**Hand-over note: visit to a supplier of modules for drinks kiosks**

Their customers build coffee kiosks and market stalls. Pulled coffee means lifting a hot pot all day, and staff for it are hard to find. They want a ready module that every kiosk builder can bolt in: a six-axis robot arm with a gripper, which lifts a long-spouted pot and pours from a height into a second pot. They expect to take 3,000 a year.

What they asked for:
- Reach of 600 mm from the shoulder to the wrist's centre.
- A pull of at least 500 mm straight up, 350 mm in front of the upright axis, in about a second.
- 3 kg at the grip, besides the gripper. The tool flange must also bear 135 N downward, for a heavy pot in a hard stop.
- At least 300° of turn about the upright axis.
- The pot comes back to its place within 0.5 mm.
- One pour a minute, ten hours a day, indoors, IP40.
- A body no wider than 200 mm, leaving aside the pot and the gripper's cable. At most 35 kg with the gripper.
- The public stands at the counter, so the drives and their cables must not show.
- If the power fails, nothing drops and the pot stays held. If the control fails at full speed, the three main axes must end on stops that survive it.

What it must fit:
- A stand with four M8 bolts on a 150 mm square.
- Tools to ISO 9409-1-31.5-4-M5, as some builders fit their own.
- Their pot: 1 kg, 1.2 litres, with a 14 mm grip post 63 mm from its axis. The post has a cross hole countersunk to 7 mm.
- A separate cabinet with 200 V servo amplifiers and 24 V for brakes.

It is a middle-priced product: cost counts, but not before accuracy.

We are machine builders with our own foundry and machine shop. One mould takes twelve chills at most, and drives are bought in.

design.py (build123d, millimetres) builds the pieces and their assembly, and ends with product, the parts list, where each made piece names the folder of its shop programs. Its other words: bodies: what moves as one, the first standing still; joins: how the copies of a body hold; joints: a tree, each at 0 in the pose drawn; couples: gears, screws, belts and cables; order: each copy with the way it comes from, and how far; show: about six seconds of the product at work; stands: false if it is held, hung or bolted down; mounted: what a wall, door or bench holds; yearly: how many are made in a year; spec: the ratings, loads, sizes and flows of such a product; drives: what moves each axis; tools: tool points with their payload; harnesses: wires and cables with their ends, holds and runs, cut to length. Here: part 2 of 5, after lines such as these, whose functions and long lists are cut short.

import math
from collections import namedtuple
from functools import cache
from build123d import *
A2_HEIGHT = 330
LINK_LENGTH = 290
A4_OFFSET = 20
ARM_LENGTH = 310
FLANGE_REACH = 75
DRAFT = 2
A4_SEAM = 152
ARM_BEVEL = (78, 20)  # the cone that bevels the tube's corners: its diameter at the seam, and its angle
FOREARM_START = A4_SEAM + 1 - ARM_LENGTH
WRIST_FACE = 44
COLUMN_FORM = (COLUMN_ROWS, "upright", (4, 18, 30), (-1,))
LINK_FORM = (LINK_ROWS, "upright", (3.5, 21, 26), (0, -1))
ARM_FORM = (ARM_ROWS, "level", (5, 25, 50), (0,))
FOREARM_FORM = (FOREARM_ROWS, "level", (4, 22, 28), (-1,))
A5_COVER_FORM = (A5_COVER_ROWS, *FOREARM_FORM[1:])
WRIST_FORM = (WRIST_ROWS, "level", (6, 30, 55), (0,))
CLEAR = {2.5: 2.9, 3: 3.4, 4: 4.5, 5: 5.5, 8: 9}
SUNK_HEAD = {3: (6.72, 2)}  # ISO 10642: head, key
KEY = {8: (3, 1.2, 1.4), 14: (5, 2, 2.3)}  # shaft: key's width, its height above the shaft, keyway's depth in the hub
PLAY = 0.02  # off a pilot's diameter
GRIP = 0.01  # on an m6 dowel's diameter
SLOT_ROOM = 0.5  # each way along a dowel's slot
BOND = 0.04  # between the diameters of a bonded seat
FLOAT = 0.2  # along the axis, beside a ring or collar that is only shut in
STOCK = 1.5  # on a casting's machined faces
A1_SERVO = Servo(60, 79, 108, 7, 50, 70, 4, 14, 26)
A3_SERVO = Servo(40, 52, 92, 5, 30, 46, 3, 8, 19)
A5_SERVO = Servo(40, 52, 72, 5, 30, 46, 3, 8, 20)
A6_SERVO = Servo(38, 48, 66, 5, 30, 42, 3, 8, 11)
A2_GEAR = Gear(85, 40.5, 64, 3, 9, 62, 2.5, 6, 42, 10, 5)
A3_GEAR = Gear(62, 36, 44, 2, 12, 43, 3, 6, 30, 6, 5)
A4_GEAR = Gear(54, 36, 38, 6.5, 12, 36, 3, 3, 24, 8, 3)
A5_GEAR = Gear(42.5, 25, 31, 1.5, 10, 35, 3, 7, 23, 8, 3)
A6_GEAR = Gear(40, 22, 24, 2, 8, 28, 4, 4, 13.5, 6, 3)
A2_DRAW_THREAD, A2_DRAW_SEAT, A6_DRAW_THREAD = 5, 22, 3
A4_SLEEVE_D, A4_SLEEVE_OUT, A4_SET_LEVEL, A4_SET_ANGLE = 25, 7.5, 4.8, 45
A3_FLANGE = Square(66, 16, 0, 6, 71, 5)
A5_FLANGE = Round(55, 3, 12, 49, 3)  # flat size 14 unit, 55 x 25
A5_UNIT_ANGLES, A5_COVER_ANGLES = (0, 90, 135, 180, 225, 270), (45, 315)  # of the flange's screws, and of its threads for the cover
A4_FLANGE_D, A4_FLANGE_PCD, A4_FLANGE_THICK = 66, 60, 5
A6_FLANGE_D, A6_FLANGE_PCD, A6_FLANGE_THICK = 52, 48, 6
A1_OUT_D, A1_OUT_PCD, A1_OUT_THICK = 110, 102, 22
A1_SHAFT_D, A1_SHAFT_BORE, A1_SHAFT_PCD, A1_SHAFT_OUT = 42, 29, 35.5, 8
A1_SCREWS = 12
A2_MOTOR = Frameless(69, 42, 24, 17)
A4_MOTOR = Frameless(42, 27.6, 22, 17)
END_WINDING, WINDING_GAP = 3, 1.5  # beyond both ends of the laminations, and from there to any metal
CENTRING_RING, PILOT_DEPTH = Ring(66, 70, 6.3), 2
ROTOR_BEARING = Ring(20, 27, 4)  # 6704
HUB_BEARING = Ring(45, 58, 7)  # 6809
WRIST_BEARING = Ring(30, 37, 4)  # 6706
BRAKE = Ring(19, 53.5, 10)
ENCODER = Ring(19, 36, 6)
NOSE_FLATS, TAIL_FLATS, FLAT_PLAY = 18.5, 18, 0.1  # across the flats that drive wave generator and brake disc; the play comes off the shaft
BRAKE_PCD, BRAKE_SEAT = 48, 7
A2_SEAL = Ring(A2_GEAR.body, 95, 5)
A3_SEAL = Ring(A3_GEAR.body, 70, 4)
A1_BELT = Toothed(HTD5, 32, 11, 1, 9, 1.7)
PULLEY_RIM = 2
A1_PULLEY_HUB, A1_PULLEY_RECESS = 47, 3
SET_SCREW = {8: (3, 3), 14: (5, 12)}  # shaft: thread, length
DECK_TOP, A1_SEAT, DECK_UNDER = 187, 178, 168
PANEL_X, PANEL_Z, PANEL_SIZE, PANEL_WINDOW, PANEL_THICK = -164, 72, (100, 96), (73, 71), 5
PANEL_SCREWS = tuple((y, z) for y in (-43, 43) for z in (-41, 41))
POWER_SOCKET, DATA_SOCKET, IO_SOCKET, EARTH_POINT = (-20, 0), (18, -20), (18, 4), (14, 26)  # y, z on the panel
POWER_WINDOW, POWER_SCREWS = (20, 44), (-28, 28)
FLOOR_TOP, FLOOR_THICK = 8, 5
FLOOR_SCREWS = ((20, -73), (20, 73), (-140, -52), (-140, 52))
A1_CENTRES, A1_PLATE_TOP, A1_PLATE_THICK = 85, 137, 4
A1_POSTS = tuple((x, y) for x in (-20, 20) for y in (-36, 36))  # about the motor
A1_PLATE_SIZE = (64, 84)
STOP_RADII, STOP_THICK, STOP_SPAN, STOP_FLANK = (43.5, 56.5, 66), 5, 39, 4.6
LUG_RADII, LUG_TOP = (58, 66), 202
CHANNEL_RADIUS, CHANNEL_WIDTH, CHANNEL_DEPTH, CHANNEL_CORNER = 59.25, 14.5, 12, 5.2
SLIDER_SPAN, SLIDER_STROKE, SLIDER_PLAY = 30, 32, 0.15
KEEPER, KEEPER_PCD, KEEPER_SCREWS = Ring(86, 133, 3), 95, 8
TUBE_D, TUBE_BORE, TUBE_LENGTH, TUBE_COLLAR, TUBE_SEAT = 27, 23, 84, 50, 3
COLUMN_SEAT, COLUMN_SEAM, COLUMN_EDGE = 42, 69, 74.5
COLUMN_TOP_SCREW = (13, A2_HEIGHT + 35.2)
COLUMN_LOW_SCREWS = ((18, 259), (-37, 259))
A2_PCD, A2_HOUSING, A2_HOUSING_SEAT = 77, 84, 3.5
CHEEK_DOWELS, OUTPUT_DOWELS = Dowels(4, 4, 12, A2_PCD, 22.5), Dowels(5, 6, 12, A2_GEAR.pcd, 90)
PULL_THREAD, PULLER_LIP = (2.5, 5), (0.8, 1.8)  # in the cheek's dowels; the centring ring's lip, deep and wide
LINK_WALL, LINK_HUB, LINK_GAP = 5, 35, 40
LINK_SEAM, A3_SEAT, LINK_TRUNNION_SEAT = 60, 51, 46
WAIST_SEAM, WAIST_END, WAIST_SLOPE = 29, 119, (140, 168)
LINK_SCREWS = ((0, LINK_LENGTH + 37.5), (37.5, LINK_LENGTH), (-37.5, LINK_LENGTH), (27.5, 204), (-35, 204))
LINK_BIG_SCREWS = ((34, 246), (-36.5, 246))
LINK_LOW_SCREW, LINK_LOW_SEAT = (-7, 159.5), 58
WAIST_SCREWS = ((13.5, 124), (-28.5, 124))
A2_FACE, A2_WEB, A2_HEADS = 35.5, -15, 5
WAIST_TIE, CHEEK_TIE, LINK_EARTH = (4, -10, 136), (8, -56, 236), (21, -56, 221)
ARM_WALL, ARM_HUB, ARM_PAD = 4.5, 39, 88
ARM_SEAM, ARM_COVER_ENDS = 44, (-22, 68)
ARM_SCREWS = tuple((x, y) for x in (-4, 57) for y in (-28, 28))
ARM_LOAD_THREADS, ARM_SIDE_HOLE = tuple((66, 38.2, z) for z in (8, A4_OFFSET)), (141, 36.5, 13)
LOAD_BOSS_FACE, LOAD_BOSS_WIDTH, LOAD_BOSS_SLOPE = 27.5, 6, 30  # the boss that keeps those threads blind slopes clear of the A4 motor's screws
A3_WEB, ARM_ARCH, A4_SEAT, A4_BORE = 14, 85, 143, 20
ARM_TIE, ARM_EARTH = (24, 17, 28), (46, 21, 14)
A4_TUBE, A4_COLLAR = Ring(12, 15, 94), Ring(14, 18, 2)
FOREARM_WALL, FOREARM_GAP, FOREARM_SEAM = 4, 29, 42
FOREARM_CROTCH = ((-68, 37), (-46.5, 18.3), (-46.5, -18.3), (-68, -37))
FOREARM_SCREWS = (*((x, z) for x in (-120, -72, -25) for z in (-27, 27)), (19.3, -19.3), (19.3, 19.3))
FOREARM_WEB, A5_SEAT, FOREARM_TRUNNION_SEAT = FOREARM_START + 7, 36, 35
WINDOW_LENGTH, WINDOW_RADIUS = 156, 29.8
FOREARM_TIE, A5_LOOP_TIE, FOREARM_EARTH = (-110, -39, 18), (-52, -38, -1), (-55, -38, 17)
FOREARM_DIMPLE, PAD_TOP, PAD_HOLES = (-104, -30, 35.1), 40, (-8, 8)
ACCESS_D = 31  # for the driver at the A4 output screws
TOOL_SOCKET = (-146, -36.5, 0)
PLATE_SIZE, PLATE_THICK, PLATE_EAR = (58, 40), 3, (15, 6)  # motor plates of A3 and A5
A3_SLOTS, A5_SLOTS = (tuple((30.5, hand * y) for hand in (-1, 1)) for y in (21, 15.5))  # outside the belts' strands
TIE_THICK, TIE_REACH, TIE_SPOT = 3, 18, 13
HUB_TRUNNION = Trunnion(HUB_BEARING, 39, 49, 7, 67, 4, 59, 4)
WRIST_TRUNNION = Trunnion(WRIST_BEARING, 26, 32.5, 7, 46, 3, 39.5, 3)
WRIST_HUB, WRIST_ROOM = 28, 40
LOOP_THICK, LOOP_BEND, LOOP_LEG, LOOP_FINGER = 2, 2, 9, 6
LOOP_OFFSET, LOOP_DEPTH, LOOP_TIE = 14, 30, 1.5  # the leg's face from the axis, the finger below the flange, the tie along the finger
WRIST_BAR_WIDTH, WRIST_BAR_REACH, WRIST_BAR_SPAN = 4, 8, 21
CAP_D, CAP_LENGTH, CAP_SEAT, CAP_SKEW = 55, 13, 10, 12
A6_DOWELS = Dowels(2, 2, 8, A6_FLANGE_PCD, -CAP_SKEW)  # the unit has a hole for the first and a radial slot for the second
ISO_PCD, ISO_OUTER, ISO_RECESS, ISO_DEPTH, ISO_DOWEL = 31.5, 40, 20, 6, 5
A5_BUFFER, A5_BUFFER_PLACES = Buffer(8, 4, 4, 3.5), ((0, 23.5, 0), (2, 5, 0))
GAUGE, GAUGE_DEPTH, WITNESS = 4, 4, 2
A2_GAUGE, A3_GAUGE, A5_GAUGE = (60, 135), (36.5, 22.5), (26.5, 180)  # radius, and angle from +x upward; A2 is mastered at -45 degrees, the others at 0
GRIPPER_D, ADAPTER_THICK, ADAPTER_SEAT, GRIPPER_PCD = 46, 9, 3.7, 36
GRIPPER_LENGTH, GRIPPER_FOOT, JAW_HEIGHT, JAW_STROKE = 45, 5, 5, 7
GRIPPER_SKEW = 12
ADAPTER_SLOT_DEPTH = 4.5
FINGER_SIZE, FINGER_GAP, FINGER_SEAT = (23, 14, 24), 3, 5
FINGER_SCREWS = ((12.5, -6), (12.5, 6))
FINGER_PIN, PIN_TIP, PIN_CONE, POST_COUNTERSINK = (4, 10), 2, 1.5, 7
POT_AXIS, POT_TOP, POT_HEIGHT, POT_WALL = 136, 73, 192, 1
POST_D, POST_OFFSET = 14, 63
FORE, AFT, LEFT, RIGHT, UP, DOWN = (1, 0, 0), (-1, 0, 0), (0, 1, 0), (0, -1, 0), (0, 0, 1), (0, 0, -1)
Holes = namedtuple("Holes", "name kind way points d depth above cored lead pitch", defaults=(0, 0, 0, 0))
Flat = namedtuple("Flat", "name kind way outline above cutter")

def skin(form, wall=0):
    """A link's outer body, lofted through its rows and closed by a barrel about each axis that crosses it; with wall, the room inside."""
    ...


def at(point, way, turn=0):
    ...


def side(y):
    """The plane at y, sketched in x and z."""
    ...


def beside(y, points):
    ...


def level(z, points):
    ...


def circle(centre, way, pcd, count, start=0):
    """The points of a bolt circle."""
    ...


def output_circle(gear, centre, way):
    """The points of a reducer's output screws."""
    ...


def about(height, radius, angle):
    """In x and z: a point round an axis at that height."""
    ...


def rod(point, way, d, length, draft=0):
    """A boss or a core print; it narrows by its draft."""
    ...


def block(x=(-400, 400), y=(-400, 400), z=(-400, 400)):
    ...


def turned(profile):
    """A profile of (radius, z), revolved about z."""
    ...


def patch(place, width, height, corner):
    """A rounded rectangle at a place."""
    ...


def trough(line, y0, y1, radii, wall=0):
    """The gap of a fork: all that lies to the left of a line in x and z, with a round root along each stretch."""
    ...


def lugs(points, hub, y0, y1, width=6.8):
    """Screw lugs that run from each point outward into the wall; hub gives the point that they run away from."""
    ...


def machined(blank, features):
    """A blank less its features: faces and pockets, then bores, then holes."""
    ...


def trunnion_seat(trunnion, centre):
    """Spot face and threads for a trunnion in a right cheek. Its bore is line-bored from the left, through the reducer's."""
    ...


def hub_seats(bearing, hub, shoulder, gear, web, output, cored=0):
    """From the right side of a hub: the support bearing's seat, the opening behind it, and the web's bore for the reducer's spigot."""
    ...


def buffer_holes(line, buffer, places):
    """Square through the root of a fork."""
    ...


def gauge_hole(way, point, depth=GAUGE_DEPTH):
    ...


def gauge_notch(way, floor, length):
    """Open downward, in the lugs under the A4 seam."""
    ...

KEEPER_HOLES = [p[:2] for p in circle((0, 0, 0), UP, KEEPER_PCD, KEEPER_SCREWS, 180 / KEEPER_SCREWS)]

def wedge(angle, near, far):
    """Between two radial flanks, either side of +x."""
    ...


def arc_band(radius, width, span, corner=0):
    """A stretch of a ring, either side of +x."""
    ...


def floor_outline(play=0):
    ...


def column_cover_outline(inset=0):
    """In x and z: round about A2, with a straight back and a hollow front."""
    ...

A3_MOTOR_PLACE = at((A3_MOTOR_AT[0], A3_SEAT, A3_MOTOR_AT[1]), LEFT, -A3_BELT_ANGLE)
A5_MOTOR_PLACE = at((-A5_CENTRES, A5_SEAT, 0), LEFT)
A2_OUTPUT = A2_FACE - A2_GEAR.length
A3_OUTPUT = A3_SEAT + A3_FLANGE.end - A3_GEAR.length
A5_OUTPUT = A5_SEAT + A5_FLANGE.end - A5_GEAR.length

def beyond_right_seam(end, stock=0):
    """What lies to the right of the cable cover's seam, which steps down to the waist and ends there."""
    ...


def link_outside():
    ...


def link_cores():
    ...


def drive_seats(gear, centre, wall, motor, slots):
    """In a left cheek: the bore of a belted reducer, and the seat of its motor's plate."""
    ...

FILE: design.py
def link_features():
    hub, web, elbow = [(0, LINK_HUB, 0)], (0, A2_WEB, 0), (0, A3_SEAT, LINK_LENGTH)
    both = []
    for hand, way in ((1, LEFT), (-1, RIGHT)):
        both += [
            Flat("cover face", "face", way, patch(at((0, hand * LINK_SEAM, 245), way), 96, 190, 1), STOCK, 63),
            Holes("hub face", "mill", way, [(0, hand * LINK_HUB, 0)], 170, 0, STOCK + 0.5, 50),
            Holes("cover threads", "tap", way, beside(hand * LINK_SEAM, LINK_SCREWS + (LINK_LOW_SCREW,) * (hand > 0)), 3, 8),
            Holes("large cover threads", "tap", way, beside(hand * LINK_SEAM, LINK_BIG_SCREWS), 4, 8),
        ]
    return [
        *both,
        Holes("reducer room", "mill", LEFT, hub, A2_GEAR.body + 2, LINK_HUB - A2_OUTPUT - 2, 0, 20),
        Holes("seal seat", "bore", LEFT, hub, A2_SEAL.outer, A2_SEAL.width, 0, A2_GEAR.body + 2, 0.5),
        Holes("output face", "mill", LEFT, [(0, A2_OUTPUT + 2, 0)], A2_GEAR.out + 1, 2, 0, 20),
        gauge_hole(LEFT, (0, LINK_HUB, A2_GAUGE[0])),
        Flat("reducer face", "rim", LEFT, patch(at(elbow, LEFT), A3_FLANGE.side + 0.8, A3_FLANGE.side + 0.8, A3_FLANGE.corner + 0.4), LINK_SEAM - A3_SEAT, 16),
        *drive_seats(A3_GEAR, elbow, A3_SEAT - LINK_GAP, A3_MOTOR_PLACE, A3_SLOTS),
        Holes("reducer threads", "tap", LEFT, circle(elbow, LEFT, A3_FLANGE.pcd, 4, 45), A3_FLANGE.thread, A3_SEAT - LINK_GAP + 2),
        *hub_seats(HUB_BEARING, LINK_HUB, 54, A2_GEAR, A2_WEB, A2_OUTPUT, 20),
        Holes("output screw heads", "mill", RIGHT, output_circle(A2_GEAR, web, RIGHT), 10.5, A2_HEADS),
        Holes("output screws", "drill", RIGHT, output_circle(A2_GEAR, web, RIGHT), CLEAR[5], A2_OUTPUT - A2_WEB + 0.5),
        Holes("output dowels", "ream", RIGHT, circle(web, RIGHT, OUTPUT_DOWELS.pcd, 2, OUTPUT_DOWELS.start), OUTPUT_DOWELS.d, A2_OUTPUT - A2_WEB + 0.5),
        *trunnion_seat(HUB_TRUNNION, (0, -LINK_TRUNNION_SEAT, LINK_LENGTH)),
        gauge_hole(RIGHT, *beside(-LINK_TRUNNION_SEAT - STOCK, [about(LINK_LENGTH, *A3_GAUGE)]), 8),
        Flat("waist face", "pocket", RIGHT, patch(at((-7, -WAIST_SEAM, WAIST_END + 11.2), RIGHT), 76, 22.4, 6.5), 7, 12),
        Holes("low screw seat", "mill", RIGHT, beside(-LINK_LOW_SEAT, [LINK_LOW_SCREW]), 10, 0, STOCK),
        Holes("waist threads", "tap", RIGHT, beside(-WAIST_SEAM, WAIST_SCREWS), 3, 8),
        Holes("low screw thread", "tap", RIGHT, beside(-LINK_LOW_SEAT, [LINK_LOW_SCREW]), 3, 8),
        Flat("waist tie bar seat", "pocket", RIGHT, patch(at(WAIST_TIE, RIGHT), 16, 13, 5.5), STOCK, 10),
        Holes("cheek tie bar and earth seats", "mill", RIGHT, [CHEEK_TIE, LINK_EARTH], 14, 0, STOCK),
        Holes("earth thread", "tap", RIGHT, [LINK_EARTH], 4, 8.5),
        *(Holes("tie bar thread", "tap", RIGHT, [seat], 4, 8.5) for seat in (WAIST_TIE, CHEEK_TIE)),
    ]


def make_link_arm():
    return machined(link_outside() - link_cores(), link_features())


# ---------------------------------------------------------------- arm housing
A4_INPUT = A4_SEAT + A4_FLANGE_THICK + A4_GEAR.step - A4_GEAR.length


def arm_outside():
    r, slope = ARM_BEVEL[0] / 2, math.tan(math.radians(ARM_BEVEL[1]))
    with BuildPart() as part:
        add(skin(ARM_FORM))
        add(at((A4_SEAM, 0, A4_OFFSET), AFT) * turned([(r - 5 * slope, -5), (r + 30 * slope, -5), (r + 30 * slope, 30)]), mode=Mode.SUBTRACT)
        add([rod((0, hand * (ARM_HUB + STOCK), 0), (0, -hand, 0), ARM_PAD, 12, -DRAFT) for hand in (1, -1)])
        with BuildSketch(side(0)):  # mastering lug
            with Locations((A4_SEAM - 6.5, A4_OFFSET - PAD_TOP + 4.5)):
                RectangleRounded(12, 9, 3)
        extrude(amount=7, both=True, taper=3)
    return part.part


def arm_cores():
    with BuildPart() as room:
        add(skin(ARM_FORM, ARM_WALL))
        add([block(x=(A4_SEAT - A4_BORE, 200)), rod((0, A3_WEB, 0), LEFT, 76, 30), rod((0, 9 - ARM_HUB, 0), RIGHT, 100, 10),
             block((ARM_TIE[0] - 5.5, ARM_TIE[0] + 5.5), (ARM_TIE[1] - 5, ARM_HUB), (ARM_TIE[2] - 12, ARM_TIE[2] + STOCK))], mode=Mode.SUBTRACT)
        add(block((30, ARM_EARTH[0] + 5), (ARM_EARTH[1] - 5, ARM_HUB), (ARM_EARTH[2] - 7, ARM_EARTH[2] + STOCK)), mode=Mode.SUBTRACT)
        roof, floor = (A4_OFFSET + hand * (A4_GEAR.body / 2 + STOCK) for hand in (1, -1))  # thick where they strike the buffers, with an arch under the roof
        arch = block((ARM_ARCH - 5, ARM_ARCH + 5), z=(A4_OFFSET + 12, 80)) - rod((0, 0, A4_OFFSET), FORE, A4_GEAR.body + 5, A4_SEAT)
        add([block((ARM_COVER_ENDS[1] - STOCK, 95), z=(roof, 80)), arch, block((90, A4_SEAT), z=(-40, floor))], mode=Mode.SUBTRACT)
        with BuildSketch(Plane.XY.offset(ARM_SEAM + 3)):
            for x, y in ARM_SCREWS:
                SlotCenterPoint((x, y + math.copysign(6, y)), (x, y), 8)
        extrude(amount=-15, mode=Mode.SUBTRACT)
        with BuildSketch(side(LOAD_BOSS_FACE)):
            ends = [Vector(x, z) for x, _, z in ARM_LOAD_THREADS]
            SlotCenterPoint((ends[0] + ends[1]) / 2, ends[1], LOAD_BOSS_WIDTH)
        extrude(amount=LOAD_BOSS_FACE - ARM_HUB, taper=-LOAD_BOSS_SLOPE, mode=Mode.SUBTRACT)
        add(block((ARM_COVER_ENDS[0] + STOCK, ARM_COVER_ENDS[1] - STOCK), (-45, 45), (ARM_SEAM + STOCK, 80)))
        add([rod((0, A3_OUTPUT + 3, 0), LEFT, A3_GEAR.body - 2, 35), rod((0, 0, 0), LEFT, 14, 30), rod((0, -20, 0), RIGHT, 50, 38),
             rod((A4_SEAT - A4_BORE - 7, 0, A4_OFFSET), FORE, A4_GEAR.body - 4, 45), block((A4_SEAM + STOCK, A4_SEAM + 20), (-42, 42), (-22, 62))])
    return [room.part]


def arm_features():
    hub, seat = [(0, ARM_HUB, 0)], (A4_SEAT, 0, A4_OFFSET)
    back, front = ARM_COVER_ENDS
    return [
        *(Flat("hub face", "face", way, patch(at((0, way[1] * ARM_HUB, 0), way), ARM_PAD + 4, ARM_PAD + 4, 1), STOCK, 63) for way in (LEFT, RIGHT)),
        Holes("reducer room", "mill", LEFT, hub, A3_GEAR.body + 2, ARM_HUB - A3_OUTPUT - 1.2, 0, 14),
        Holes("seal seat", "bore", LEFT, hub, A3_SEAL.outer, A3_SEAL.width, 0, A3_GEAR.body + 2, 0.5),
        Holes("output face", "mill", LEFT, [(0, A3_OUTPUT + 1.2, 0)], A3_GEAR.out + 1, 1.2, 0, 14),
        Holes("output screws", "drill", LEFT, circle((0, A3_OUTPUT, 0), LEFT, A3_GEAR.pcd, A3_GEAR.count), CLEAR[5], 8),
        Holes("threads for an added load", "tap", LEFT, ARM_LOAD_THREADS, 5, 6.5),
        Holes("side hole", "drill", LEFT, [ARM_SIDE_HOLE], 3.3, 2),
        *hub_seats(HUB_BEARING, ARM_HUB, 54, A3_GEAR, A3_WEB, A3_OUTPUT, 14),
        gauge_hole(RIGHT, *beside(-ARM_HUB, [about(0, *A3_GAUGE)])),
        gauge_notch(FORE, (A4_SEAM - 8, 0, A4_OFFSET - PAD_TOP), 8),
        Holes("output screw heads", "mill", RIGHT, circle((0, A3_WEB, 0), RIGHT, A3_GEAR.pcd, A3_GEAR.count), 10, 1),
        Flat("front", "face", FORE, patch(at((A4_SEAM, 0, A4_OFFSET), FORE), 78, 78, 1), STOCK, 63),
        Holes("flange room", "mill", FORE, [(A4_SEAM, 0, A4_OFFSET)], A4_FLANGE_D + 0.6, A4_SEAM - A4_SEAT, 0, A4_GEAR.body - 4),
        Holes("reducer bore", "bore", FORE, [seat], A4_GEAR.body, A4_BORE + 1, 0, A4_GEAR.body - 4, 0.5),
        Holes("reducer threads", "tap", FORE, circle(seat, FORE, A4_FLANGE_PCD, 8, 22.5), 3, 8),
        Flat("cover face", "pocket", UP, patch(Pos((back + front) / 2, 0, ARM_SEAM), front - back, 100, 8.5), 16, 16),
        Holes("cover threads", "tap", UP, level(ARM_SEAM, ARM_SCREWS), 3, 8),
        Holes("tie bar seat", "mill", UP, [ARM_TIE], 12, 0, 7),
        Holes("tie bar thread", "tap", UP, [ARM_TIE], 4, 8.5),
        Holes("earth seat", "mill", UP, [ARM_EARTH], 16, 0, STOCK),
        Holes("earth thread", "tap", UP, [ARM_EARTH], 4, 8.5),
    ]


def make_arm_housing():
    return machined(arm_outside() - arm_cores(), arm_features())


# ---------------------------------------------------------------- forearm
A4_OUTPUT = A4_INPUT + A4_GEAR.length - ARM_LENGTH
PAD_X = FOREARM_START + 5.5
A5_BUFFER_HOLES = buffer_holes(FOREARM_CROTCH, A5_BUFFER, A5_BUFFER_PLACES)
A5_UNIT_SCREWS, A5_COVER_SCREWS = ([about(0, A5_FLANGE.pcd / 2, angle) for angle in angles] for angles in (A5_UNIT_ANGLES, A5_COVER_ANGLES))
FOREARM_LUGS = {1: FOREARM_SCREWS[:-2], -1: FOREARM_SCREWS}  # on the left, the reducer takes the two front screws


def forearm_outside():
    with BuildPart() as part:
        add(skin(FOREARM_FORM))
        add(block(y=(-FOREARM_SEAM - STOCK, FOREARM_SEAM + STOCK)), mode=Mode.INTERSECT)
        with BuildSketch(side(0)):  # mastering pads
            with Locations(*((PAD_X, hand * (PAD_TOP - 4.5)) for hand in (1, -1))):
                RectangleRounded(10, 9, 3)
        extrude(amount=12, both=True, taper=3)
    return part.part


def forearm_cores():
    radii = (4, 4, 4)
    with BuildPart() as gap:
        add(trough(FOREARM_CROTCH, -FOREARM_GAP, FOREARM_GAP, radii))
        add(block(x=(-90, 55), z=(-55, 55)), mode=Mode.INTERSECT)
    with BuildPart() as room:
        add(skin(FOREARM_FORM, FOREARM_WALL))
        for hand in (1, -1):  # a square lip round each window
            extrude(patch(at((-WINDOW_LENGTH / 2 + WINDOW_RADIUS, hand * FOREARM_SEAM, 0), LEFT), WINDOW_LENGTH, 2 * WINDOW_RADIUS, WINDOW_RADIUS - 0.1), 3, both=True)
        add([trough(FOREARM_CROTCH, -FOREARM_TRUNNION_SEAT - STOCK, A5_SEAT + STOCK, radii, FOREARM_WALL), block(x=(-200, FOREARM_WEB)),
             block((-58.5, -30), (A5_SEAT - 13, A5_SEAT + STOCK)), rod(Vector(TOOL_SOCKET) + (0, 5.5, 0), RIGHT, 14, 12)], mode=Mode.SUBTRACT)
        for hand in (1, -1):
            add(lugs(FOREARM_LUGS[hand], lambda p: (min(p[0], 0), 0), hand * 30, hand * 45), mode=Mode.SUBTRACT)
        add(lugs([FOREARM_TIE[::2]], lambda p: (p[0], 0), -26, FOREARM_TIE[1] - STOCK, 9), mode=Mode.SUBTRACT)
        add([rod(Vector(seat) + (0, -STOCK, 0), LEFT, 10, 14, -DRAFT) for seat in (A5_LOOP_TIE, FOREARM_EARTH)], mode=Mode.SUBTRACT)
        add([rod((0, FOREARM_GAP, 0), LEFT, A5_GEAR.body - 4, 12), rod((0, -FOREARM_GAP, 0), RIGHT, WRIST_TRUNNION.spigot - 4, 12),
             rod((FOREARM_WEB + 1, 0, 0), AFT, 11, 15), block((FOREARM_START - 20, FOREARM_START - STOCK), (-42, 42), (-42, 42))])
    return [gap.part, room.part]


def forearm_features():
    web = (A4_OUTPUT, 0, 0)
    both = []
    for hand, way in ((1, LEFT), (-1, RIGHT)):
        both += [
            Flat("cover face", "face", way, patch(at((-53, hand * FOREARM_SEAM, 0), way), 184, 76, 1), STOCK, 63),
            Holes("cover threads", "tap", way, beside(hand * FOREARM_SEAM, FOREARM_LUGS[hand]), 3, 7.5),
            Holes("room for the cover's gate mark", "mill", way, [(WINDOW_RADIUS + 2, hand * FOREARM_SEAM, 0)], 8, COVER_GAP),
        ]
    return [
        *both,
        Holes("reducer face", "mill", LEFT, [(0, A5_SEAT, 0)], A5_FLANGE.d + 0.8, 0, FOREARM_SEAM - A5_SEAT, A5_GEAR.body - 4),
        *drive_seats(A5_GEAR, (0, A5_SEAT, 0), A5_SEAT - FOREARM_GAP, A5_MOTOR_PLACE, A5_SLOTS),
        Holes("reducer threads", "tap", LEFT, beside(A5_SEAT, A5_UNIT_SCREWS), A5_FLANGE.thread, A5_SEAT - FOREARM_GAP + 2),
        *trunnion_seat(WRIST_TRUNNION, (0, -FOREARM_TRUNNION_SEAT, 0)),
        *(Holes("tie bar seat", "mill", RIGHT, [seat], 12, 0, STOCK) for seat in (FOREARM_TIE, A5_LOOP_TIE)),
        *(Holes("tie bar thread", "tap", RIGHT, [seat], 4, 8.5) for seat in (FOREARM_TIE, A5_LOOP_TIE)),
        Holes("earth seat", "mill", RIGHT, [FOREARM_EARTH], 12, 0, STOCK),
        Holes("earth thread", "tap", RIGHT, [FOREARM_EARTH], 4, 7),
        gauge_hole(RIGHT, *beside(-FOREARM_TRUNNION_SEAT - STOCK, [about(0, *A5_GAUGE)]), 8),
        gauge_notch(AFT, (FOREARM_START + 8, 0, -PAD_TOP), 8),
        Holes("pad holes", "drill", UP, [(PAD_X, y, PAD_TOP) for y in PAD_HOLES], 3, 3),
        Holes("dimple", "drill", UP, [FOREARM_DIMPLE], 3, 1.8, 0.3, lead=1.5),
        *A5_BUFFER_HOLES,
        Holes("tool socket seat", "mill", RIGHT, [TOOL_SOCKET], 10, 0, 6),
        Holes("tool socket thread", "tap", RIGHT, [TOOL_SOCKET], 8, 7.5, pitch=0.75),
        Flat("back", "face", AFT, patch(at((FOREARM_START, 0, 0), AFT), 78, 78, 1), STOCK, 63),
        Holes("output pilot", "bore", AFT, [(FOREARM_START, 0, 0)], A4_GEAR.out, A4_OUTPUT - FOREARM_START, 0, 11, 0.3),
        Holes("cable opening", "mill", AFT, [web], 16, 6.5, 0, 11),
        Holes("cable tube's collar", "mill", AFT, [web], A4_COLLAR.outer + 0.4, A4_COLLAR.width + FLOAT, 0, 16),
        Holes("output screws", "drill", AFT, circle(web, AFT, A4_GEAR.pcd, A4_GEAR.count), CLEAR[3], 6.5),
        Holes("driver access", "mill", FORE, [(FOREARM_CROTCH[1][0], 0, 0)], ACCESS_D, FOREARM_WALL + 0.5),
    ]


def make_forearm():
    return machined(forearm_outside() - forearm_cores(), forearm_features())


# ---------------------------------------------------------------- wrist housing
WRIST_WEB = WRIST_ROOM / 2


def wrist_outside():
    return skin(WRIST_FORM)


def wrist_cores():
    with BuildPart() as room:
        with BuildSketch(Plane.YZ.offset(WRIST_FACE - A6_SERVO.length - 1.5)):
            RectangleRounded(WRIST_ROOM, WRIST_ROOM, 8)
        extrude(amount=A6_SERVO.length + 6)
        add(rod((-1, -WRIST_ROOM / 2, 0), LEFT, 59, WRIST_ROOM))
        add([rod((0, 0, 0), RIGHT, 30.5, 45), block((WRIST_FACE + STOCK, WRIST_FACE + 20), (-33, 33), (-33, 33))])
    return [room.part]


def wrist_features():
    nose = (WRIST_FACE, 0, 0)
    return [
        *(Flat("hub face", "face", way, patch(at((2, way[1] * WRIST_HUB, 0), way), 84, 76, 1), STOCK, 63) for way in (LEFT, RIGHT)),
        Holes("reducer room", "mill", LEFT, [(0, WRIST_HUB, 0)], A5_GEAR.body + 1, WRIST_HUB - A5_OUTPUT - 1),
        Holes("output face", "mill", LEFT, [(0, A5_OUTPUT + 1, 0)], A5_GEAR.out + 1, 1),
        Holes("output screws", "drill", LEFT, output_circle(A5_GEAR, (0, A5_OUTPUT, 0), LEFT), CLEAR[3], A5_OUTPUT - WRIST_WEB + 0.5),
        gauge_hole(RIGHT, *beside(-WRIST_HUB, [about(0, *A5_GAUGE)])),
        *hub_seats(WRIST_BEARING, WRIST_HUB, 34.5, A5_GEAR, WRIST_WEB, A5_OUTPUT),
        Holes("output screw heads", "drill", RIGHT, output_circle(A5_GEAR, (0, WRIST_WEB, 0), RIGHT), CLEAR[3], 2, 0, CLEAR[3], (SUNK_HEAD[3][0] - CLEAR[3]) / 2),
        Flat("nose", "face", FORE, patch(at(nose, FORE), 58, 58, 1), STOCK, 63),
        Holes("reducer threads", "tap", FORE, circle(nose, FORE, A6_FLANGE_PCD, 4, CAP_SKEW), 2.5, 7.5),
        Holes("reducer dowels", "ream", FORE, circle(nose, FORE, A6_DOWELS.pcd, 2, A6_DOWELS.start), A6_DOWELS.d, A6_DOWELS.length / 2),
    ]


def make_wrist_housing():
    return machined(wrist_outside() - wrist_cores(), wrist_features())


# ---------------------------------------------------------------- moulded covers
COVER_WALL, COVER_GAP = 2.5, 0.3
WELL = {3: 6.4, 4: 8.6}
# A cover is the part of a form that lies beyond its seam and within its bound. A screw: its seat, its head's height above that, its thread.
Cover = namedtuple("Cover", "form way beyond bound room_bound screws")


def column_cover_screws(hand):
    return [(p, 2, 3) for p in beside(hand * COLUMN_SEAM, COLUMN_LOW_SCREWS)] + [(p, 6, 3) for p in beside(hand * COLUMN_SEAM, [COLUMN_TOP_SCREW])]


def link_cover_screws(hand):
    screws = [(p, 6, 3) for p in beside(hand * LINK_SEAM, LINK_SCREWS)] + [(p, 6, 4) for p in beside(hand * LINK_SEAM, LINK_BIG_SCREWS)]
    if hand > 0:
        return screws + [(p, 4, 3) for p in beside(LINK_SEAM, [LINK_LOW_SCREW])]
    return screws + [(p, 6, 3) for p in beside(-LINK_LOW_SEAT, [LINK_LOW_SCREW])] + [(p, 2, 3) for p in beside(-WAIST_SEAM, WAIST_SCREWS)]


def forearm_cover_screws(hand):
    on_reducer = [(p, 2, 3) for p in beside(A5_SEAT + A5_FLANGE.end, A5_COVER_SCREWS)]
    return [(p, 4, 3) for p in beside(hand * FOREARM_SEAM, FOREARM_LUGS[hand])] + on_reducer * (hand > 0)


def arm_cover_screws():
    return [(p, 4, 3) for p in level(ARM_SEAM, ARM_SCREWS)]

def drafted(outline, way, draft):
    with BuildPart() as part:
        extrude(outline if outline.normal_at().dot(Vector(way)) > 0 else -outline, 25, taper=draft)
    return part.part


def column_cover(hand):
    way = (0, hand, 0)
    bound, room_bound = (drafted(side(hand * COLUMN_SEAM) * column_cover_outline(inset), way, 1) for inset in (0, COVER_WALL))
    x, z = COLUMN_TOP_SCREW
    room_bound -= rod((1.12 * x, hand * COLUMN_SEAM, A2_HEIGHT + 1.12 * (z - A2_HEIGHT)), way, 8, 25, -1)  # ties the top boss to the wall
    return Cover(COLUMN_FORM, way, block(y=(hand * COLUMN_SEAM, hand * 200), z=(100, 500)), bound, room_bound, column_cover_screws(hand))


def belt_cover():
    beyond = block(y=(LINK_SEAM, 200))
    return Cover(LINK_FORM, LEFT, beyond, beyond, beyond, link_cover_screws(1))


def cable_cover():
    end = WAIST_END + COVER_GAP
    return Cover(LINK_FORM, RIGHT, beyond_right_seam(0), beyond_right_seam(end), beyond_right_seam(end + COVER_WALL), link_cover_screws(-1))


def forearm_cover():
    beyond = block(y=(-200, -FOREARM_SEAM))
    return Cover(FOREARM_FORM, RIGHT, beyond, beyond, beyond, forearm_cover_screws(-1))


def a5_belt_cover():
    beyond = block(y=(FOREARM_SEAM, 200))
    return Cover(A5_COVER_FORM, LEFT, beyond, beyond, beyond, forearm_cover_screws(1))


def arm_cover():
    back, front = ARM_COVER_ENDS
    bound = drafted(patch(Pos((back + front) / 2, 0, ARM_SEAM), front - back - 2 * COVER_GAP, 100, 3), UP, 1)
    room_bound = bound & Pos(COVER_WALL, 0, 0) * bound  # open in front, over the A4 encoder
    return Cover(ARM_FORM, UP, block(z=(ARM_SEAM, 200)), bound, room_bound, arm_cover_screws())


def cover_wells(cover):
    return [at(seat, cover.way) * turned([(0, -1), (CLEAR[d] / 2, -1), (CLEAR[d] / 2 + 0.1, head), (WELL[d] / 2, head), (WELL[d] / 2 + 0.3, head + 20), (0, head + 20)])
            for seat, head, d in cover.screws]


def cover_outside(cover):
    """The cover as a solid, with its screw wells."""
    with BuildPart() as part:
        add(skin(cover.form))
        add(cover.bound, mode=Mode.INTERSECT)
        add(cover_wells(cover), mode=Mode.SUBTRACT)
    return part.part


def cover_room(cover):
    """The hollow under the cover, less its screw bosses."""
    with BuildPart() as room:
        add(skin(cover.form, COVER_WALL))
        add(cover.room_bound, mode=Mode.INTERSECT)
        add([rod(seat, cover.way, WELL[d] + 3, 25, -1) for seat, head, d in cover.screws], mode=Mode.SUBTRACT)
    return room.part


def shelled(cover):
    with BuildPart() as part:
        add(cover_outside(cover))
        add(cover_room(cover), mode=Mode.SUBTRACT)
    return part.part


def make_left_column_cover():
    return shelled(column_cover(1))


def make_right_column_cover():
    return shelled(column_cover(-1))


def make_belt_cover():
    return shelled(belt_cover())


def make_cable_cover():
    return shelled(cable_cover())


def make_forearm_cover():
    return shelled(forearm_cover())


def make_a5_belt_cover():
    return shelled(a5_belt_cover())


def make_arm_cover():
    return shelled(arm_cover())


# ---------------------------------------------------------------- round pieces
# Each has an outer and an inner line of (radius, z), both with z rising.
def lathed(lines, features=()):
    outer, inner = lines
    return machined(turned([*outer, *inner[::-1]]), features)


def trunnion_lines(t):
    """z = 0 on the cheek, the journal toward the hub. The bearing slides on it, as the reducer alone locates the hub along its axis."""
    flange, spigot, journal, bore, end = t.flange / 2, (t.spigot - PLAY) / 2, (t.bearing.bore - PLAY) / 2, t.bore / 2, t.length + t.bearing.width
    shoulder = t.length - FLOAT
    return ([(flange - 0.5, -t.thick), (flange, 0.5 - t.thick), (flange, 0), (spigot, 0), (spigot, shoulder - 0.3), (spigot - 0.3, shoulder),
             (journal, shoulder), (journal, end - 0.5), (journal - 0.5, end)],
            [(bore + 2, -t.thick), (bore, 2 - t.thick), (bore, end - 0.8), (bore + 0.8, end)])


def trunnion_features(t):
    return [Holes("screws", "drill", DOWN, circle((0, 0, -t.thick), UP, t.pcd, 4, 45), CLEAR[t.thread], t.thick + 0.5)]


def make_hub_trunnion():
    return lathed(trunnion_lines(HUB_TRUNNION), trunnion_features(HUB_TRUNNION))


def make_wrist_trunnion():
    return lathed(trunnion_lines(WRIST_TRUNNION), trunnion_features(WRIST_TRUNNION))


# The frameless drives count z from the reducer's input face, away from it
# A stack: reducer, motor, the housing's diameter and start, where bearing and brake begin, the shaft's bore, and the angle at which the leads leave.
Stack = namedtuple("Stack", "gear motor outer start bearing brake bore lead")
A2_STACK = Stack(A2_GEAR, A2_MOTOR, A2_HOUSING - PLAY, COLUMN_SEAT - A2_FACE, 26, 31, 0, 112.5)
A4_STACK = Stack(A4_GEAR, A4_MOTOR, A4_GEAR.body - 0.1, 0, 33, 39, 16, -45)
LEAD_SLOT = 6


def stator_seat(stack):
    """The shoulder that the laminations stand on."""
    return stack.bearing - WINDING_GAP - END_WINDING


def lead_outlet(stack):
    """Where the leads leave the rear end winding."""
    return Rot(0, 0, stack.lead) * Pos(stack.motor.outer / 2 - 2 * WINDING_GAP - 1, 0, stack.bearing - WINDING_GAP)


def housing_lines(stack):
    outer, stator, seat = stack.outer / 2, (stack.motor.outer + BOND) / 2, (ROTOR_BEARING.outer + BOND) / 2
    lip, end = stack.bearing + ROTOR_BEARING.width, COLUMN_SEAM - A2_FACE if stack is A2_STACK else stack.brake
    shoulder, room = stator_seat(stack), stack.motor.outer / 2 - WINDING_GAP
    recess = [(BRAKE.outer / 2 + 0.05, stack.brake), (BRAKE.outer / 2 + 0.05, end - 0.5), (BRAKE.outer / 2 + 0.55, end)] * (end > stack.brake)
    return ([(outer - 0.5, stack.start), (outer, stack.start + 0.5), (outer, end - 0.5), (outer - 0.5, end)],
            [(stator + 0.5, stack.start), (stator, stack.start + 0.5), (stator, shoulder), (room, shoulder), (room, stack.bearing), (seat + 0.3, stack.bearing),
             (seat, stack.bearing + 0.3), (seat, lip), (seat - 1, lip), (seat - 1, stack.brake), *recess])


def housing_features(stack):
    """The leads pass the floor in an open slot, and lie within the housing's diameter while the drive goes in."""
    end = housing_lines(stack)[0][-1][1]
    slot = Flat("lead slot", "rim", UP, patch(lead_outlet(stack) * Pos(7, 0), 18, LEAD_SLOT, 2.6), end - stack.bearing + WINDING_GAP, 5)
    if stack is A4_STACK:
        ports = [Holes("set screw port", "drill", way, [tuple(Vector(way) * stack.outer / 2 + (0, 0, A4_SET_LEVEL))], 4, 7) for way in circle((0, 0, 0), UP, 2, 2, A4_SET_ANGLE)]
        return [Holes("screws", "drill", UP, circle((0, 0, end), UP, BRAKE_PCD, 4), CLEAR[3], end + 0.5), *ports, slot]
    return [
        Holes("screws", "drill", UP, circle((0, 0, end), UP, A2_PCD, 8), CLEAR[4], end - stack.start + 0.5),
        Holes("brake threads", "tap", UP, circle((0, 0, stack.brake), UP, BRAKE_PCD, 4), 3, stack.brake - stack.bearing + 1),
        Holes("cover thread", "tap", UP, [(COLUMN_TOP_SCREW[0], A2_HEIGHT - COLUMN_TOP_SCREW[1], end)], 3, 7.5),
        slot,
    ]


def make_a2_motor_housing():
    return lathed(housing_lines(A2_STACK), housing_features(A2_STACK))


def make_a4_motor_housing():
    return lathed(housing_lines(A4_STACK), housing_features(A4_STACK))


def centring_ring_lines():
    """It passes the cheek into a groove of the reducer, once the link arm is in its fork; the stator shuts it in. A puller hooks behind its lip."""
    r, bore, start, end = (CENTRING_RING.outer - PLAY) / 2, CENTRING_RING.bore / 2, -PILOT_DEPTH, CENTRING_RING.width - PILOT_DEPTH
    relief, lip = bore + PULLER_LIP[0], end - PULLER_LIP[1]
    return ([(r - 0.4, start), (r, start + 0.4), (r, end - 0.4), (r - 0.4, end)],
            [(relief + 0.2, start), (relief, start + 0.2), (relief, lip), (bore, lip), (bore, end - 0.3), (bore + 0.3, end)])


def make_a2_centring_ring():
    return lathed(centring_ring_lines())


def generator_span(gear):
    """Where the wave generator's hub lies in its unit."""
    return gear.boss + 0.5, min(gear.boss + 12.5, gear.length - gear.thick - 1.5)


def shaft_lines(stack):
    start, end = -generator_span(stack.gear)[1], stack.brake + BRAKE.width + ENCODER.width - 0.5
    journal, rotor, tail, step = (ROTOR_BEARING.bore - BOND) / 2, (stack.motor.bore - BOND) / 2, (BRAKE.bore - BOND) / 2, stack.bearing + ROTOR_BEARING.width
    bore, collar = stack.bore / 2, stator_seat(stack) - stack.motor.length - 1
    abutment = [(rotor, stack.bearing - 1), (rotor - 1, stack.bearing)] if stack is A2_STACK else [(rotor, stack.bearing)]  # on the inner ring alone
    return ([(journal - 0.5, start), (journal, start + 1), (journal, collar), (rotor, collar), *abutment, (journal, stack.bearing),
             (journal, step), (tail, step + 1), (tail, end - 1), (tail - 0.4, end)],
            [(bore + 0.4, start), (bore, start + 0.4), (bore, end - 0.4), (bore + 0.4, end)] if bore else [(0, start), (0, end)])


def shaft_features(stack):
    (_, start), *_, (_, end) = shaft_lines(stack)[0]
    nose, tail = 0.4 + (A4_SLEEVE_OUT if stack is A4_STACK else -generator_span(stack.gear)[0]), stack.brake + 0.5
    flats = [Flat(name, "pocket", way, patch(at((0, hand * ((across - FLAT_PLAY) / 2 + 5.5), z), way), 22, 11, 5.2), length, 10)
             for name, way, across, z, length in (("nose flat", DOWN, NOSE_FLATS, nose, nose - start), ("tail flat", UP, TAIL_FLATS, tail, end - tail)) for hand in (1, -1)]
    end_screw = [Holes("end screw's head", "mill", UP, [(0, 0, end)], 10, end - A2_DRAW_SEAT),
                 Holes("end screw", "drill", DOWN, [(0, 0, start)], CLEAR[A2_DRAW_THREAD], A2_DRAW_SEAT - start + 0.5)]
    return flats + end_screw * (stack is A2_STACK)


def make_a2_motor_shaft():
    return lathed(shaft_lines(A2_STACK), shaft_features(A2_STACK))


def make_a4_motor_shaft():
    return lathed(shaft_lines(A4_STACK), shaft_features(A4_STACK))


def pulley_radius(belt):
    return round(belt.groove.pitch * belt.teeth / math.pi / 2 - belt.groove.line, 2)


def teeth_level(servo, belt):
    """Where a pulley's teeth begin, above the motor's flange; it ends flush with the shaft."""
    return servo.reach - belt.flange - belt.face


A1_PULLEY_FOOT = A1_PLATE_TOP - A1_PLATE_THICK + teeth_level(A1_SERVO, A1_BELT)
A1_PULLEY_LENGTH = A1_SEAT - A1_SHAFT_OUT - A1_PULLEY_FOOT


@cache
def pulley_outline(belt):
    r, groove, flank = pulley_radius(belt), belt.groove, Vector(1, 0).rotate(Axis.Z, belt.groove.flank)
    foot = Vector(r - groove.depth + groove.root, 0) + flank.rotate(Axis.Z, 90) * groove.root
    mouth = foot + flank * groove.depth
    with BuildSketch() as gap:
        with BuildLine():
            ThreePointArc(foot, (r - groove.depth, 0), (foot.X, -foot.Y))
            Polyline(foot, mouth, (mouth.X, -mouth.Y), (foot.X, -foot.Y))
        make_face()
    with BuildSketch() as sketch:
        Circle(r)
        with PolarLocations(0, belt.teeth):
            add(gap.sketch, mode=Mode.SUBTRACT)
        fillet([v for v in sketch.vertices() if Vector(v).length > r - 0.01], groove.tip)
    return sketch.face()


def input_pulley_lines():
    """The teeth from z = 0, then a hub whose recess centres it on the reducer's shaft."""
    r, hub, pilot, bore, end = pulley_radius(A1_BELT), A1_PULLEY_HUB / 2, A1_SHAFT_D / 2, A1_SHAFT_BORE / 2, A1_PULLEY_LENGTH + A1_PULLEY_RECESS
    return ([(r - 0.2, 0), (r, 0.2), (r, A1_BELT.face), (hub, A1_BELT.face), (hub, end - 0.3), (hub - 0.3, end)],
            [(bore + 0.4, 0), (bore, 0.4), (bore, A1_PULLEY_LENGTH), (pilot, A1_PULLEY_LENGTH), (pilot, end - 0.4), (pilot + 0.4, end)])


def input_pulley_features():
    return [Holes("screws", "drill", DOWN, circle((0, 0, 0), UP, A1_SHAFT_PCD, 6), CLEAR[3], A1_PULLEY_LENGTH + 0.5)]


def make_a1_input_pulley():
    with BuildPart() as part:
        add(rod((0, 0, A1_BELT.face), UP, A1_PULLEY_HUB, A1_PULLEY_LENGTH))
        extrude(pulley_outline(A1_BELT), A1_BELT.face, dir=UP)
        add(lathed(input_pulley_lines()), mode=Mode.INTERSECT)
    return machined(part.part, input_pulley_features())


def set_screw_thread(belt, bore):
    """A quarter turn from the key; the screw sinks below the belt."""
    r = pulley_radius(belt)
    return [Holes("set screw", "mill", LEFT, [(0, r, belt.face / 2)], SET_SCREW[bore][0], r - bore / 2 + 0.6)]


def stock_pulley(belt, bore, flanged):
    """Bought, with keyway and set screw; the teeth from z = 0."""
    with BuildPart() as part:
        extrude(pulley_outline(belt), belt.face, dir=UP)
        if flanged:
            add([rod((0, 0, z), UP, 2 * (pulley_radius(belt) + PULLEY_RIM), belt.flange) for z in (-belt.flange, belt.face)])
        Hole(bore / 2)
        add(block((0, bore / 2 + KEY[bore][2]), (-KEY[bore][0] / 2, KEY[bore][0] / 2)), mode=Mode.SUBTRACT)
    return machined(part.part, set_screw_thread(belt, bore))


def cable_tube_lines():
    r, bore, collar, taper = TUBE_D / 2, TUBE_BORE / 2, (TUBE_COLLAR - 0.3) / 2, 0.8
    top = TUBE_SEAT - FLOAT
    return ([(r - taper - 0.5, -TUBE_LENGTH), (r - taper, 0.5 - TUBE_LENGTH), (r, -0.8), (r + 0.8, 0), (collar, 0), (collar, top - 0.5), (collar - 0.5, top)],
            [(bore - taper, -TUBE_LENGTH), (bore, 0.5), (bore + 2.5, top)])


def make_a1_cable_tube():
    return lathed(cable_tube_lines())


def a4_tube_lines():
    """z = 0 on the reducer's output face; the forearm shuts the collar in."""
    r, bore, end, collar, start = A4_TUBE.outer / 2, A4_TUBE.bore / 2, A4_TUBE.width, A4_COLLAR.outer / 2, -A4_COLLAR.width
    taper = 0.8
    return ([(collar, start), (collar, 0), (r, 0), (r, 4), (r - taper, end - 0.3), (r - taper - 0.3, end)],
            [(A4_COLLAR.bore / 2, start), (bore + 0.2, start + 1), (bore + 0.2 - taper, end)])


def make_a4_cable_tube():
    return lathed(a4_tube_lines())


def wrist_cap_lines():
    r, skirt, bore = CAP_D / 2, (A6_FLANGE_D + 0.1) / 2, (A6_GEAR.body + 0.1) / 2
    return ([(r - 0.3, 0.2), (r, 0.5), (r, CAP_LENGTH - 0.5), (r - 0.5, CAP_LENGTH)],
            [(skirt + 0.3, 0.2), (skirt, 0.5), (skirt, A6_FLANGE_THICK), (bore + 0.5, A6_FLANGE_THICK), (bore, A6_FLANGE_THICK + 0.5), (bore, CAP_LENGTH)])


def wrist_cap_features():
    return [Holes("screw heads", "mill", UP, circle((0, 0, CAP_LENGTH), UP, A6_FLANGE_PCD, 4, CAP_SKEW), 5, CAP_LENGTH - CAP_SEAT),
            Holes("screws", "drill", UP, circle((0, 0, CAP_SEAT), UP, A6_FLANGE_PCD, 4, CAP_SKEW), CLEAR[2.5], 4.5),
            Holes("witness mark", "drill", LEFT, [(0, CAP_D / 2, CAP_LENGTH - 3)], WITNESS, 0.5)]


def make_wrist_cap():
    return lathed(wrist_cap_lines(), wrist_cap_features())


A6_OUTPUT = WRIST_FACE + A6_GEAR.length - FLANGE_REACH


def tool_flange_lines():
    """z = 0 on the flange's face; its skirt covers the reducer."""
    r, pilot, skirt, start = GRIPPER_D / 2, (ISO_OUTER - PLAY) / 2, A6_GEAR.body / 2 + 0.4, WRIST_FACE + CAP_LENGTH + 0.5 - FLANGE_REACH
    out, recess = A6_GEAR.out / 2, ISO_RECESS / 2
    return ([(r - 0.3, start), (r, start + 0.3), (r, -3.5), (r - 0.5, -3), (pilot, -3), (pilot, -0.5), (pilot - 0.5, 0)],
            [(skirt + 0.3, start), (skirt, start + 0.3), (skirt, A6_OUTPUT - 1.2), (out + 0.3, A6_OUTPUT - 1.2), (out, A6_OUTPUT - 0.9), (out, A6_OUTPUT), (3.5, A6_OUTPUT),
             (3.5, -ISO_DEPTH), (recess, -ISO_DEPTH), (recess, -0.5), (recess + 0.5, 0)])


def tool_flange_features():
    return [Holes("output screws", "drill", UP, circle((0, 0, -ISO_DEPTH), UP, A6_GEAR.pcd, A6_GEAR.count), CLEAR[3], 3.5),
            Holes("tool threads", "tap", UP, circle((0, 0, 0), UP, ISO_PCD, 4, 45), 5, 12),
            Holes("tool dowel", "ream", UP, [(0, ISO_PCD / 2, 0)], ISO_DOWEL, 6),
            Holes("witness mark", "drill", LEFT, [(0, GRIPPER_D / 2, -14)], WITNESS, 0.5)]


def make_tool_flange():
    return lathed(tool_flange_lines(), tool_flange_features())


def adapter_lines():
    r, pilot = GRIPPER_D / 2, ISO_OUTER / 2
    return ([(r - 0.5, -2.5), (r, -2), (r, ADAPTER_THICK - 0.5), (r - 0.5, ADAPTER_THICK)],
            [(pilot + 0.4, -2.5), (pilot, -2.1), (pilot, 0), (8, 0), (8, ADAPTER_THICK - 0.5), (8.5, ADAPTER_THICK)])


def gripper_screws(z):
    return [p for start in (-GRIPPER_SKEW, GRIPPER_SKEW) for p in circle((0, 0, z), UP, GRIPPER_PCD, 2, start)]


def adapter_slot():
    """The pilot centres the adapter, and the flange's dowel clocks it in this radial slot."""
    with BuildSketch() as sketch:
        with Locations((0, ISO_PCD / 2)):
            SlotCenterToCenter(2 * SLOT_ROOM, ISO_DOWEL + GRIP + PLAY, rotation=90)
    return Flat("dowel slot", "rim", DOWN, Pos(0, 0, ADAPTER_SLOT_DEPTH) * sketch.face(), ADAPTER_SLOT_DEPTH, 4)


def adapter_features():
    return [Holes("screw heads", "mill", UP, circle((0, 0, ADAPTER_THICK), UP, ISO_PCD, 4, 45), 9.5, ADAPTER_THICK - ADAPTER_SEAT),
            Holes("screws", "drill", UP, circle((0, 0, ADAPTER_SEAT), UP, ISO_PCD, 4, 45), CLEAR[5], ADAPTER_SEAT + 0.5),
            Holes("gripper threads", "tap", UP, gripper_screws(ADAPTER_THICK), 3, ADAPTER_THICK + 1),
            adapter_slot()]


def make_gripper_adapter():
    return lathed(adapter_lines(), adapter_features())


# ---------------------------------------------------------------- gripper fingers
FINGER_ROOT = ADAPTER_THICK + GRIPPER_LENGTH + JAW_HEIGHT
FINGER_GROOVE = POT_AXIS - POST_OFFSET - FINGER_ROOT


def finger_outline():
    """x along the tool, y away from the pot's post, which lies in the groove."""
    length, width, _ = FINGER_SIZE
    with BuildSketch() as sketch:
        with Locations((0, FINGER_GAP)):
            Rectangle(length, width, align=Align.MIN)
        fillet(sketch.vertices().group_by(Axis.X)[-1], 1.5)
        with Locations((FINGER_GROOVE, 0)):
            Circle(POST_D / 2, mode=Mode.SUBTRACT)
    return sketch.face()


def finger_features():
    length = FINGER_SIZE[0]
    return [Holes("screw heads", "mill", FORE, [(length, y, z) for y, z in FINGER_SCREWS], 6.5, length - FINGER_SEAT),
            Holes("screws", "drill", FORE, [(FINGER_SEAT, y, z) for y, z in FINGER_SCREWS], CLEAR[3], FINGER_SEAT + 0.5),
            Holes("pin", "ream", RIGHT, [(FINGER_GROOVE, POST_D / 2, 0)], FINGER_PIN[0], PIN_TIP + FINGER_PIN[1] - POST_D / 2, 0.5)]


def make_finger():
    with BuildPart() as part:
        extrude(finger_outline(), FINGER_SIZE[2] / 2, both=True)
    return machined(part.part, finger_features())


# ---------------------------------------------------------------- A1 stop slider
SLIDER_HEIGHT, LUG_HEIGHT = CHANNEL_DEPTH - SLIDER_PLAY, LUG_TOP - DECK_TOP + CHANNEL_DEPTH


def slider_outline():
    return arc_band(CHANNEL_RADIUS, CHANNEL_WIDTH - 2 * SLIDER_PLAY, SLIDER_SPAN, 1)


def lug_outline():
    return arc_band(sum(LUG_RADII) / 2, LUG_RADII[1] - LUG_RADII[0], STOP_FLANK, 0.5)


def make_a1_stop_slider():
    with BuildPart() as part:
        extrude(slider_outline(), SLIDER_HEIGHT, dir=UP)
        extrude(lug_outline(), LUG_HEIGHT, dir=UP)
    return part.part


# ---------------------------------------------------------------- sheet pieces
def plate(outline, thick, features=()):
    with BuildPart() as part:
        extrude(outline, thick, dir=UP)
    return machined(part.part, features)


def motor_plate_features(servo, thick):
    return [Holes("motor threads", "tap", UP, circle((0, 0, thick), UP, servo.pcd, 4, 45), servo.thread, thick + 2)]


def a1_motor_plate_outline():
    with BuildSketch() as sketch:
        RectangleRounded(*A1_PLATE_SIZE, 6)
        Circle(A1_SERVO.pilot / 2 + 0.1, mode=Mode.SUBTRACT)
        with Locations(*A1_POSTS):
            SlotCenterToCenter(5, CLEAR[5], mode=Mode.SUBTRACT)
    return sketch.face()


def make_a1_motor_plate():
    return plate(a1_motor_plate_outline(), A1_PLATE_THICK, motor_plate_features(A1_SERVO, A1_PLATE_THICK))


def small_motor_plate_outline(slots):
    with BuildSketch() as sketch:
        with Locations(((PLATE_SIZE[0] - A3_SERVO.size) / 2, 0)):
            RectangleRounded(*PLATE_SIZE, 4)
        with Locations((slots[1][0], 0)):
            RectangleRounded(PLATE_EAR[0], 2 * (slots[1][1] + PLATE_EAR[1]), 4)
        Circle(A3_SERVO.pilot / 2 + 0.1, mode=Mode.SUBTRACT)
        with Locations(*slots):
            SlotCenterToCenter(3, CLEAR[4], mode=Mode.SUBTRACT)
    return sketch.face()


def make_a3_motor_plate():
    return plate(small_motor_plate_outline(A3_SLOTS), PLATE_THICK, motor_plate_features(A3_SERVO, PLATE_THICK))


def make_small_motor_plate():
    return plate(small_motor_plate_outline(A5_SLOTS), PLATE_THICK, motor_plate_features(A5_SERVO, PLATE_THICK))


def keeper_outline():
    """A ring over the buffers' channel, cut back where the slider's lug travels."""
    with BuildSketch() as sketch:
        Circle(KEEPER.outer / 2)
        add(arc_band(LUG_RADII[1], 2 * (LUG_RADII[1] - LUG_RADII[0] + 0.6), SLIDER_STROKE + STOP_FLANK, 1), mode=Mode.SUBTRACT)
        Circle(KEEPER.bore / 2, mode=Mode.SUBTRACT)
        with Locations(*KEEPER_HOLES):
            Circle(CLEAR[4] / 2, mode=Mode.SUBTRACT)
    return sketch.face()


def make_a1_buffer_keeper():
    return plate(keeper_outline(), KEEPER.width)


def stop_plate_outline():
    """It lies under three of the A1 output screws."""
    inside, rim, tip = STOP_RADII
    with BuildSketch() as sketch:
        Circle(rim)
        Circle(inside, mode=Mode.SUBTRACT)
        add(wedge(STOP_SPAN, 1, tip), mode=Mode.INTERSECT)
        add(wedge(STOP_FLANK, rim - 1, tip))
        fillet(sketch.vertices(), 1)
        with PolarLocations(A1_OUT_PCD / 2, A1_SCREWS):
            Circle(CLEAR[4] / 2, mode=Mode.SUBTRACT)
    return sketch.face()


def make_a1_stop_plate():
    return plate(stop_plate_outline(), STOP_THICK)


def tie_bar_outline():
    """An eye, an arm along x, and a finger along y that the harness is tied to."""
    with BuildSketch() as sketch:
        Circle(5)
        with Locations((TIE_REACH / 2, 0)):
            Rectangle(TIE_REACH, 6)
        SlotCenterPoint((TIE_REACH, TIE_SPOT / 2 + 2), (TIE_REACH, 0), 6)
        with Locations((TIE_REACH, TIE_SPOT + 6)):
            RectangleRounded(9, 4, 1.5)
        Circle(CLEAR[4] / 2, mode=Mode.SUBTRACT)
    return sketch.face()


def make_tie_bar():
    return plate(tie_bar_outline(), TIE_THICK)


def wrist_tie_bar_outline():
    """From its eye it passes in front of the A6 motor's plug, to a finger on the far side of the axis."""
    with BuildSketch() as sketch:
        Circle(3.5)
        corners = (0, 0), (WRIST_BAR_REACH, 0), (WRIST_BAR_REACH, WRIST_BAR_SPAN), (-2, WRIST_BAR_SPAN)
        for a, b in zip(corners, corners[1:]):
            SlotCenterPoint((Vector(a) + Vector(b)) / 2, b, WRIST_BAR_WIDTH)
        with Locations((-3, WRIST_BAR_SPAN)):
            RectangleRounded(2.5, WRIST_BAR_WIDTH + 2, 1)
        Circle(CLEAR[3] / 2, mode=Mode.SUBTRACT)
    return sketch.face()


def make_wrist_tie_bar():
    return plate(wrist_tie_bar_outline(), LOOP_THICK)


LOOP_HOLES = [about(0, HUB_TRUNNION.pcd / 2, angle) for angle in (-45, 45)]
LOOP_EDGE = LOOP_OFFSET + LOOP_THICK + LOOP_BEND


def loop_foot_outline():
    with BuildSketch() as sketch:
        SlotArc(Edge.make_three_point_arc(LOOP_HOLES[0], (HUB_TRUNNION.pcd / 2, 0), LOOP_HOLES[1]), HUB_TRUNNION.flange - HUB_TRUNNION.pcd)
        with Locations((LOOP_EDGE, 0)):
            Rectangle(HUB_TRUNNION.pcd / 2 - LOOP_EDGE, LOOP_LEG, align=(Align.MIN, Align.MAX))
        with Locations(*LOOP_HOLES):
            Circle(CLEAR[4] / 2, mode=Mode.SUBTRACT)
    return sketch.face()


def loop_leg_outline():
    """x counts from the trunnion's flange into the hub; the harness is tied to the finger, along y."""
    with BuildSketch() as sketch:
        with Locations((LOOP_BEND, 0)):
            Rectangle(LOOP_DEPTH + LOOP_FINGER / 2 - LOOP_BEND, LOOP_LEG, align=(Align.MIN, Align.MAX))
        fillet(sketch.vertices().sort_by_distance((LOOP_DEPTH, -LOOP_LEG, 0))[0], 5)
        with Locations((LOOP_DEPTH, 0)):
            Rectangle(LOOP_FINGER, 2 * LOOP_TIE + 1, align=(Align.CENTER, Align.MIN))
        with Locations((LOOP_DEPTH, 2 * LOOP_TIE + 1)):
            RectangleRounded(LOOP_FINGER + 2, 2, 0.8)
    return sketch.face()


def make_loop_bracket():
    """z = 0 on the trunnion's flange, under two of its screws."""
    with BuildPart() as part:
        extrude(loop_foot_outline(), LOOP_THICK, dir=DOWN)
        revolve(part.faces().sort_by(Axis.X)[0], Axis((LOOP_EDGE, 0, LOOP_BEND), LEFT), 90)
        extrude(Plane((LOOP_OFFSET, 0, 0), x_dir=UP, z_dir=AFT) * loop_leg_outline(), LOOP_THICK, dir=FORE)
    return part.part


def floor_plate_outline():
    with BuildSketch() as sketch:
        add(floor_outline())
        with Locations(*FLOOR_SCREWS):
            Circle(CLEAR[4] / 2, mode=Mode.SUBTRACT)
    return sketch.face()


def make_floor_plate():
    return plate(floor_plate_outline(), FLOOR_THICK)


def connector_plate_outline():
    """x upward and y to the left, as the plate stands."""
    with BuildSketch() as sketch:
        RectangleRounded(*PANEL_SIZE[::-1], 8)
        with Locations(*(p[::-1] for p in PANEL_SCREWS)):
            Circle(CLEAR[4] / 2, mode=Mode.SUBTRACT)
        with Locations(POWER_SOCKET[::-1]):
            RectangleRounded(*POWER_WINDOW[::-1], 2, mode=Mode.SUBTRACT)
    return sketch.face()


def connector_plate_features():
    depth = PANEL_THICK + 2
    return [Holes("threads", "tap", UP, level(PANEL_THICK, [(z, POWER_SOCKET[0]) for z in POWER_SCREWS] + [EARTH_POINT[::-1]]), 4, depth),
            Holes("socket threads", "tap", UP, level(PANEL_THICK, [DATA_SOCKET[::-1], IO_SOCKET[::-1]]), 12, depth, pitch=1)]


def make_connector_plate():
    return plate(connector_plate_outline(), PANEL_THICK, connector_plate_features())


BRACKET_BEND, BRACKET_NOTCH = 4, 6
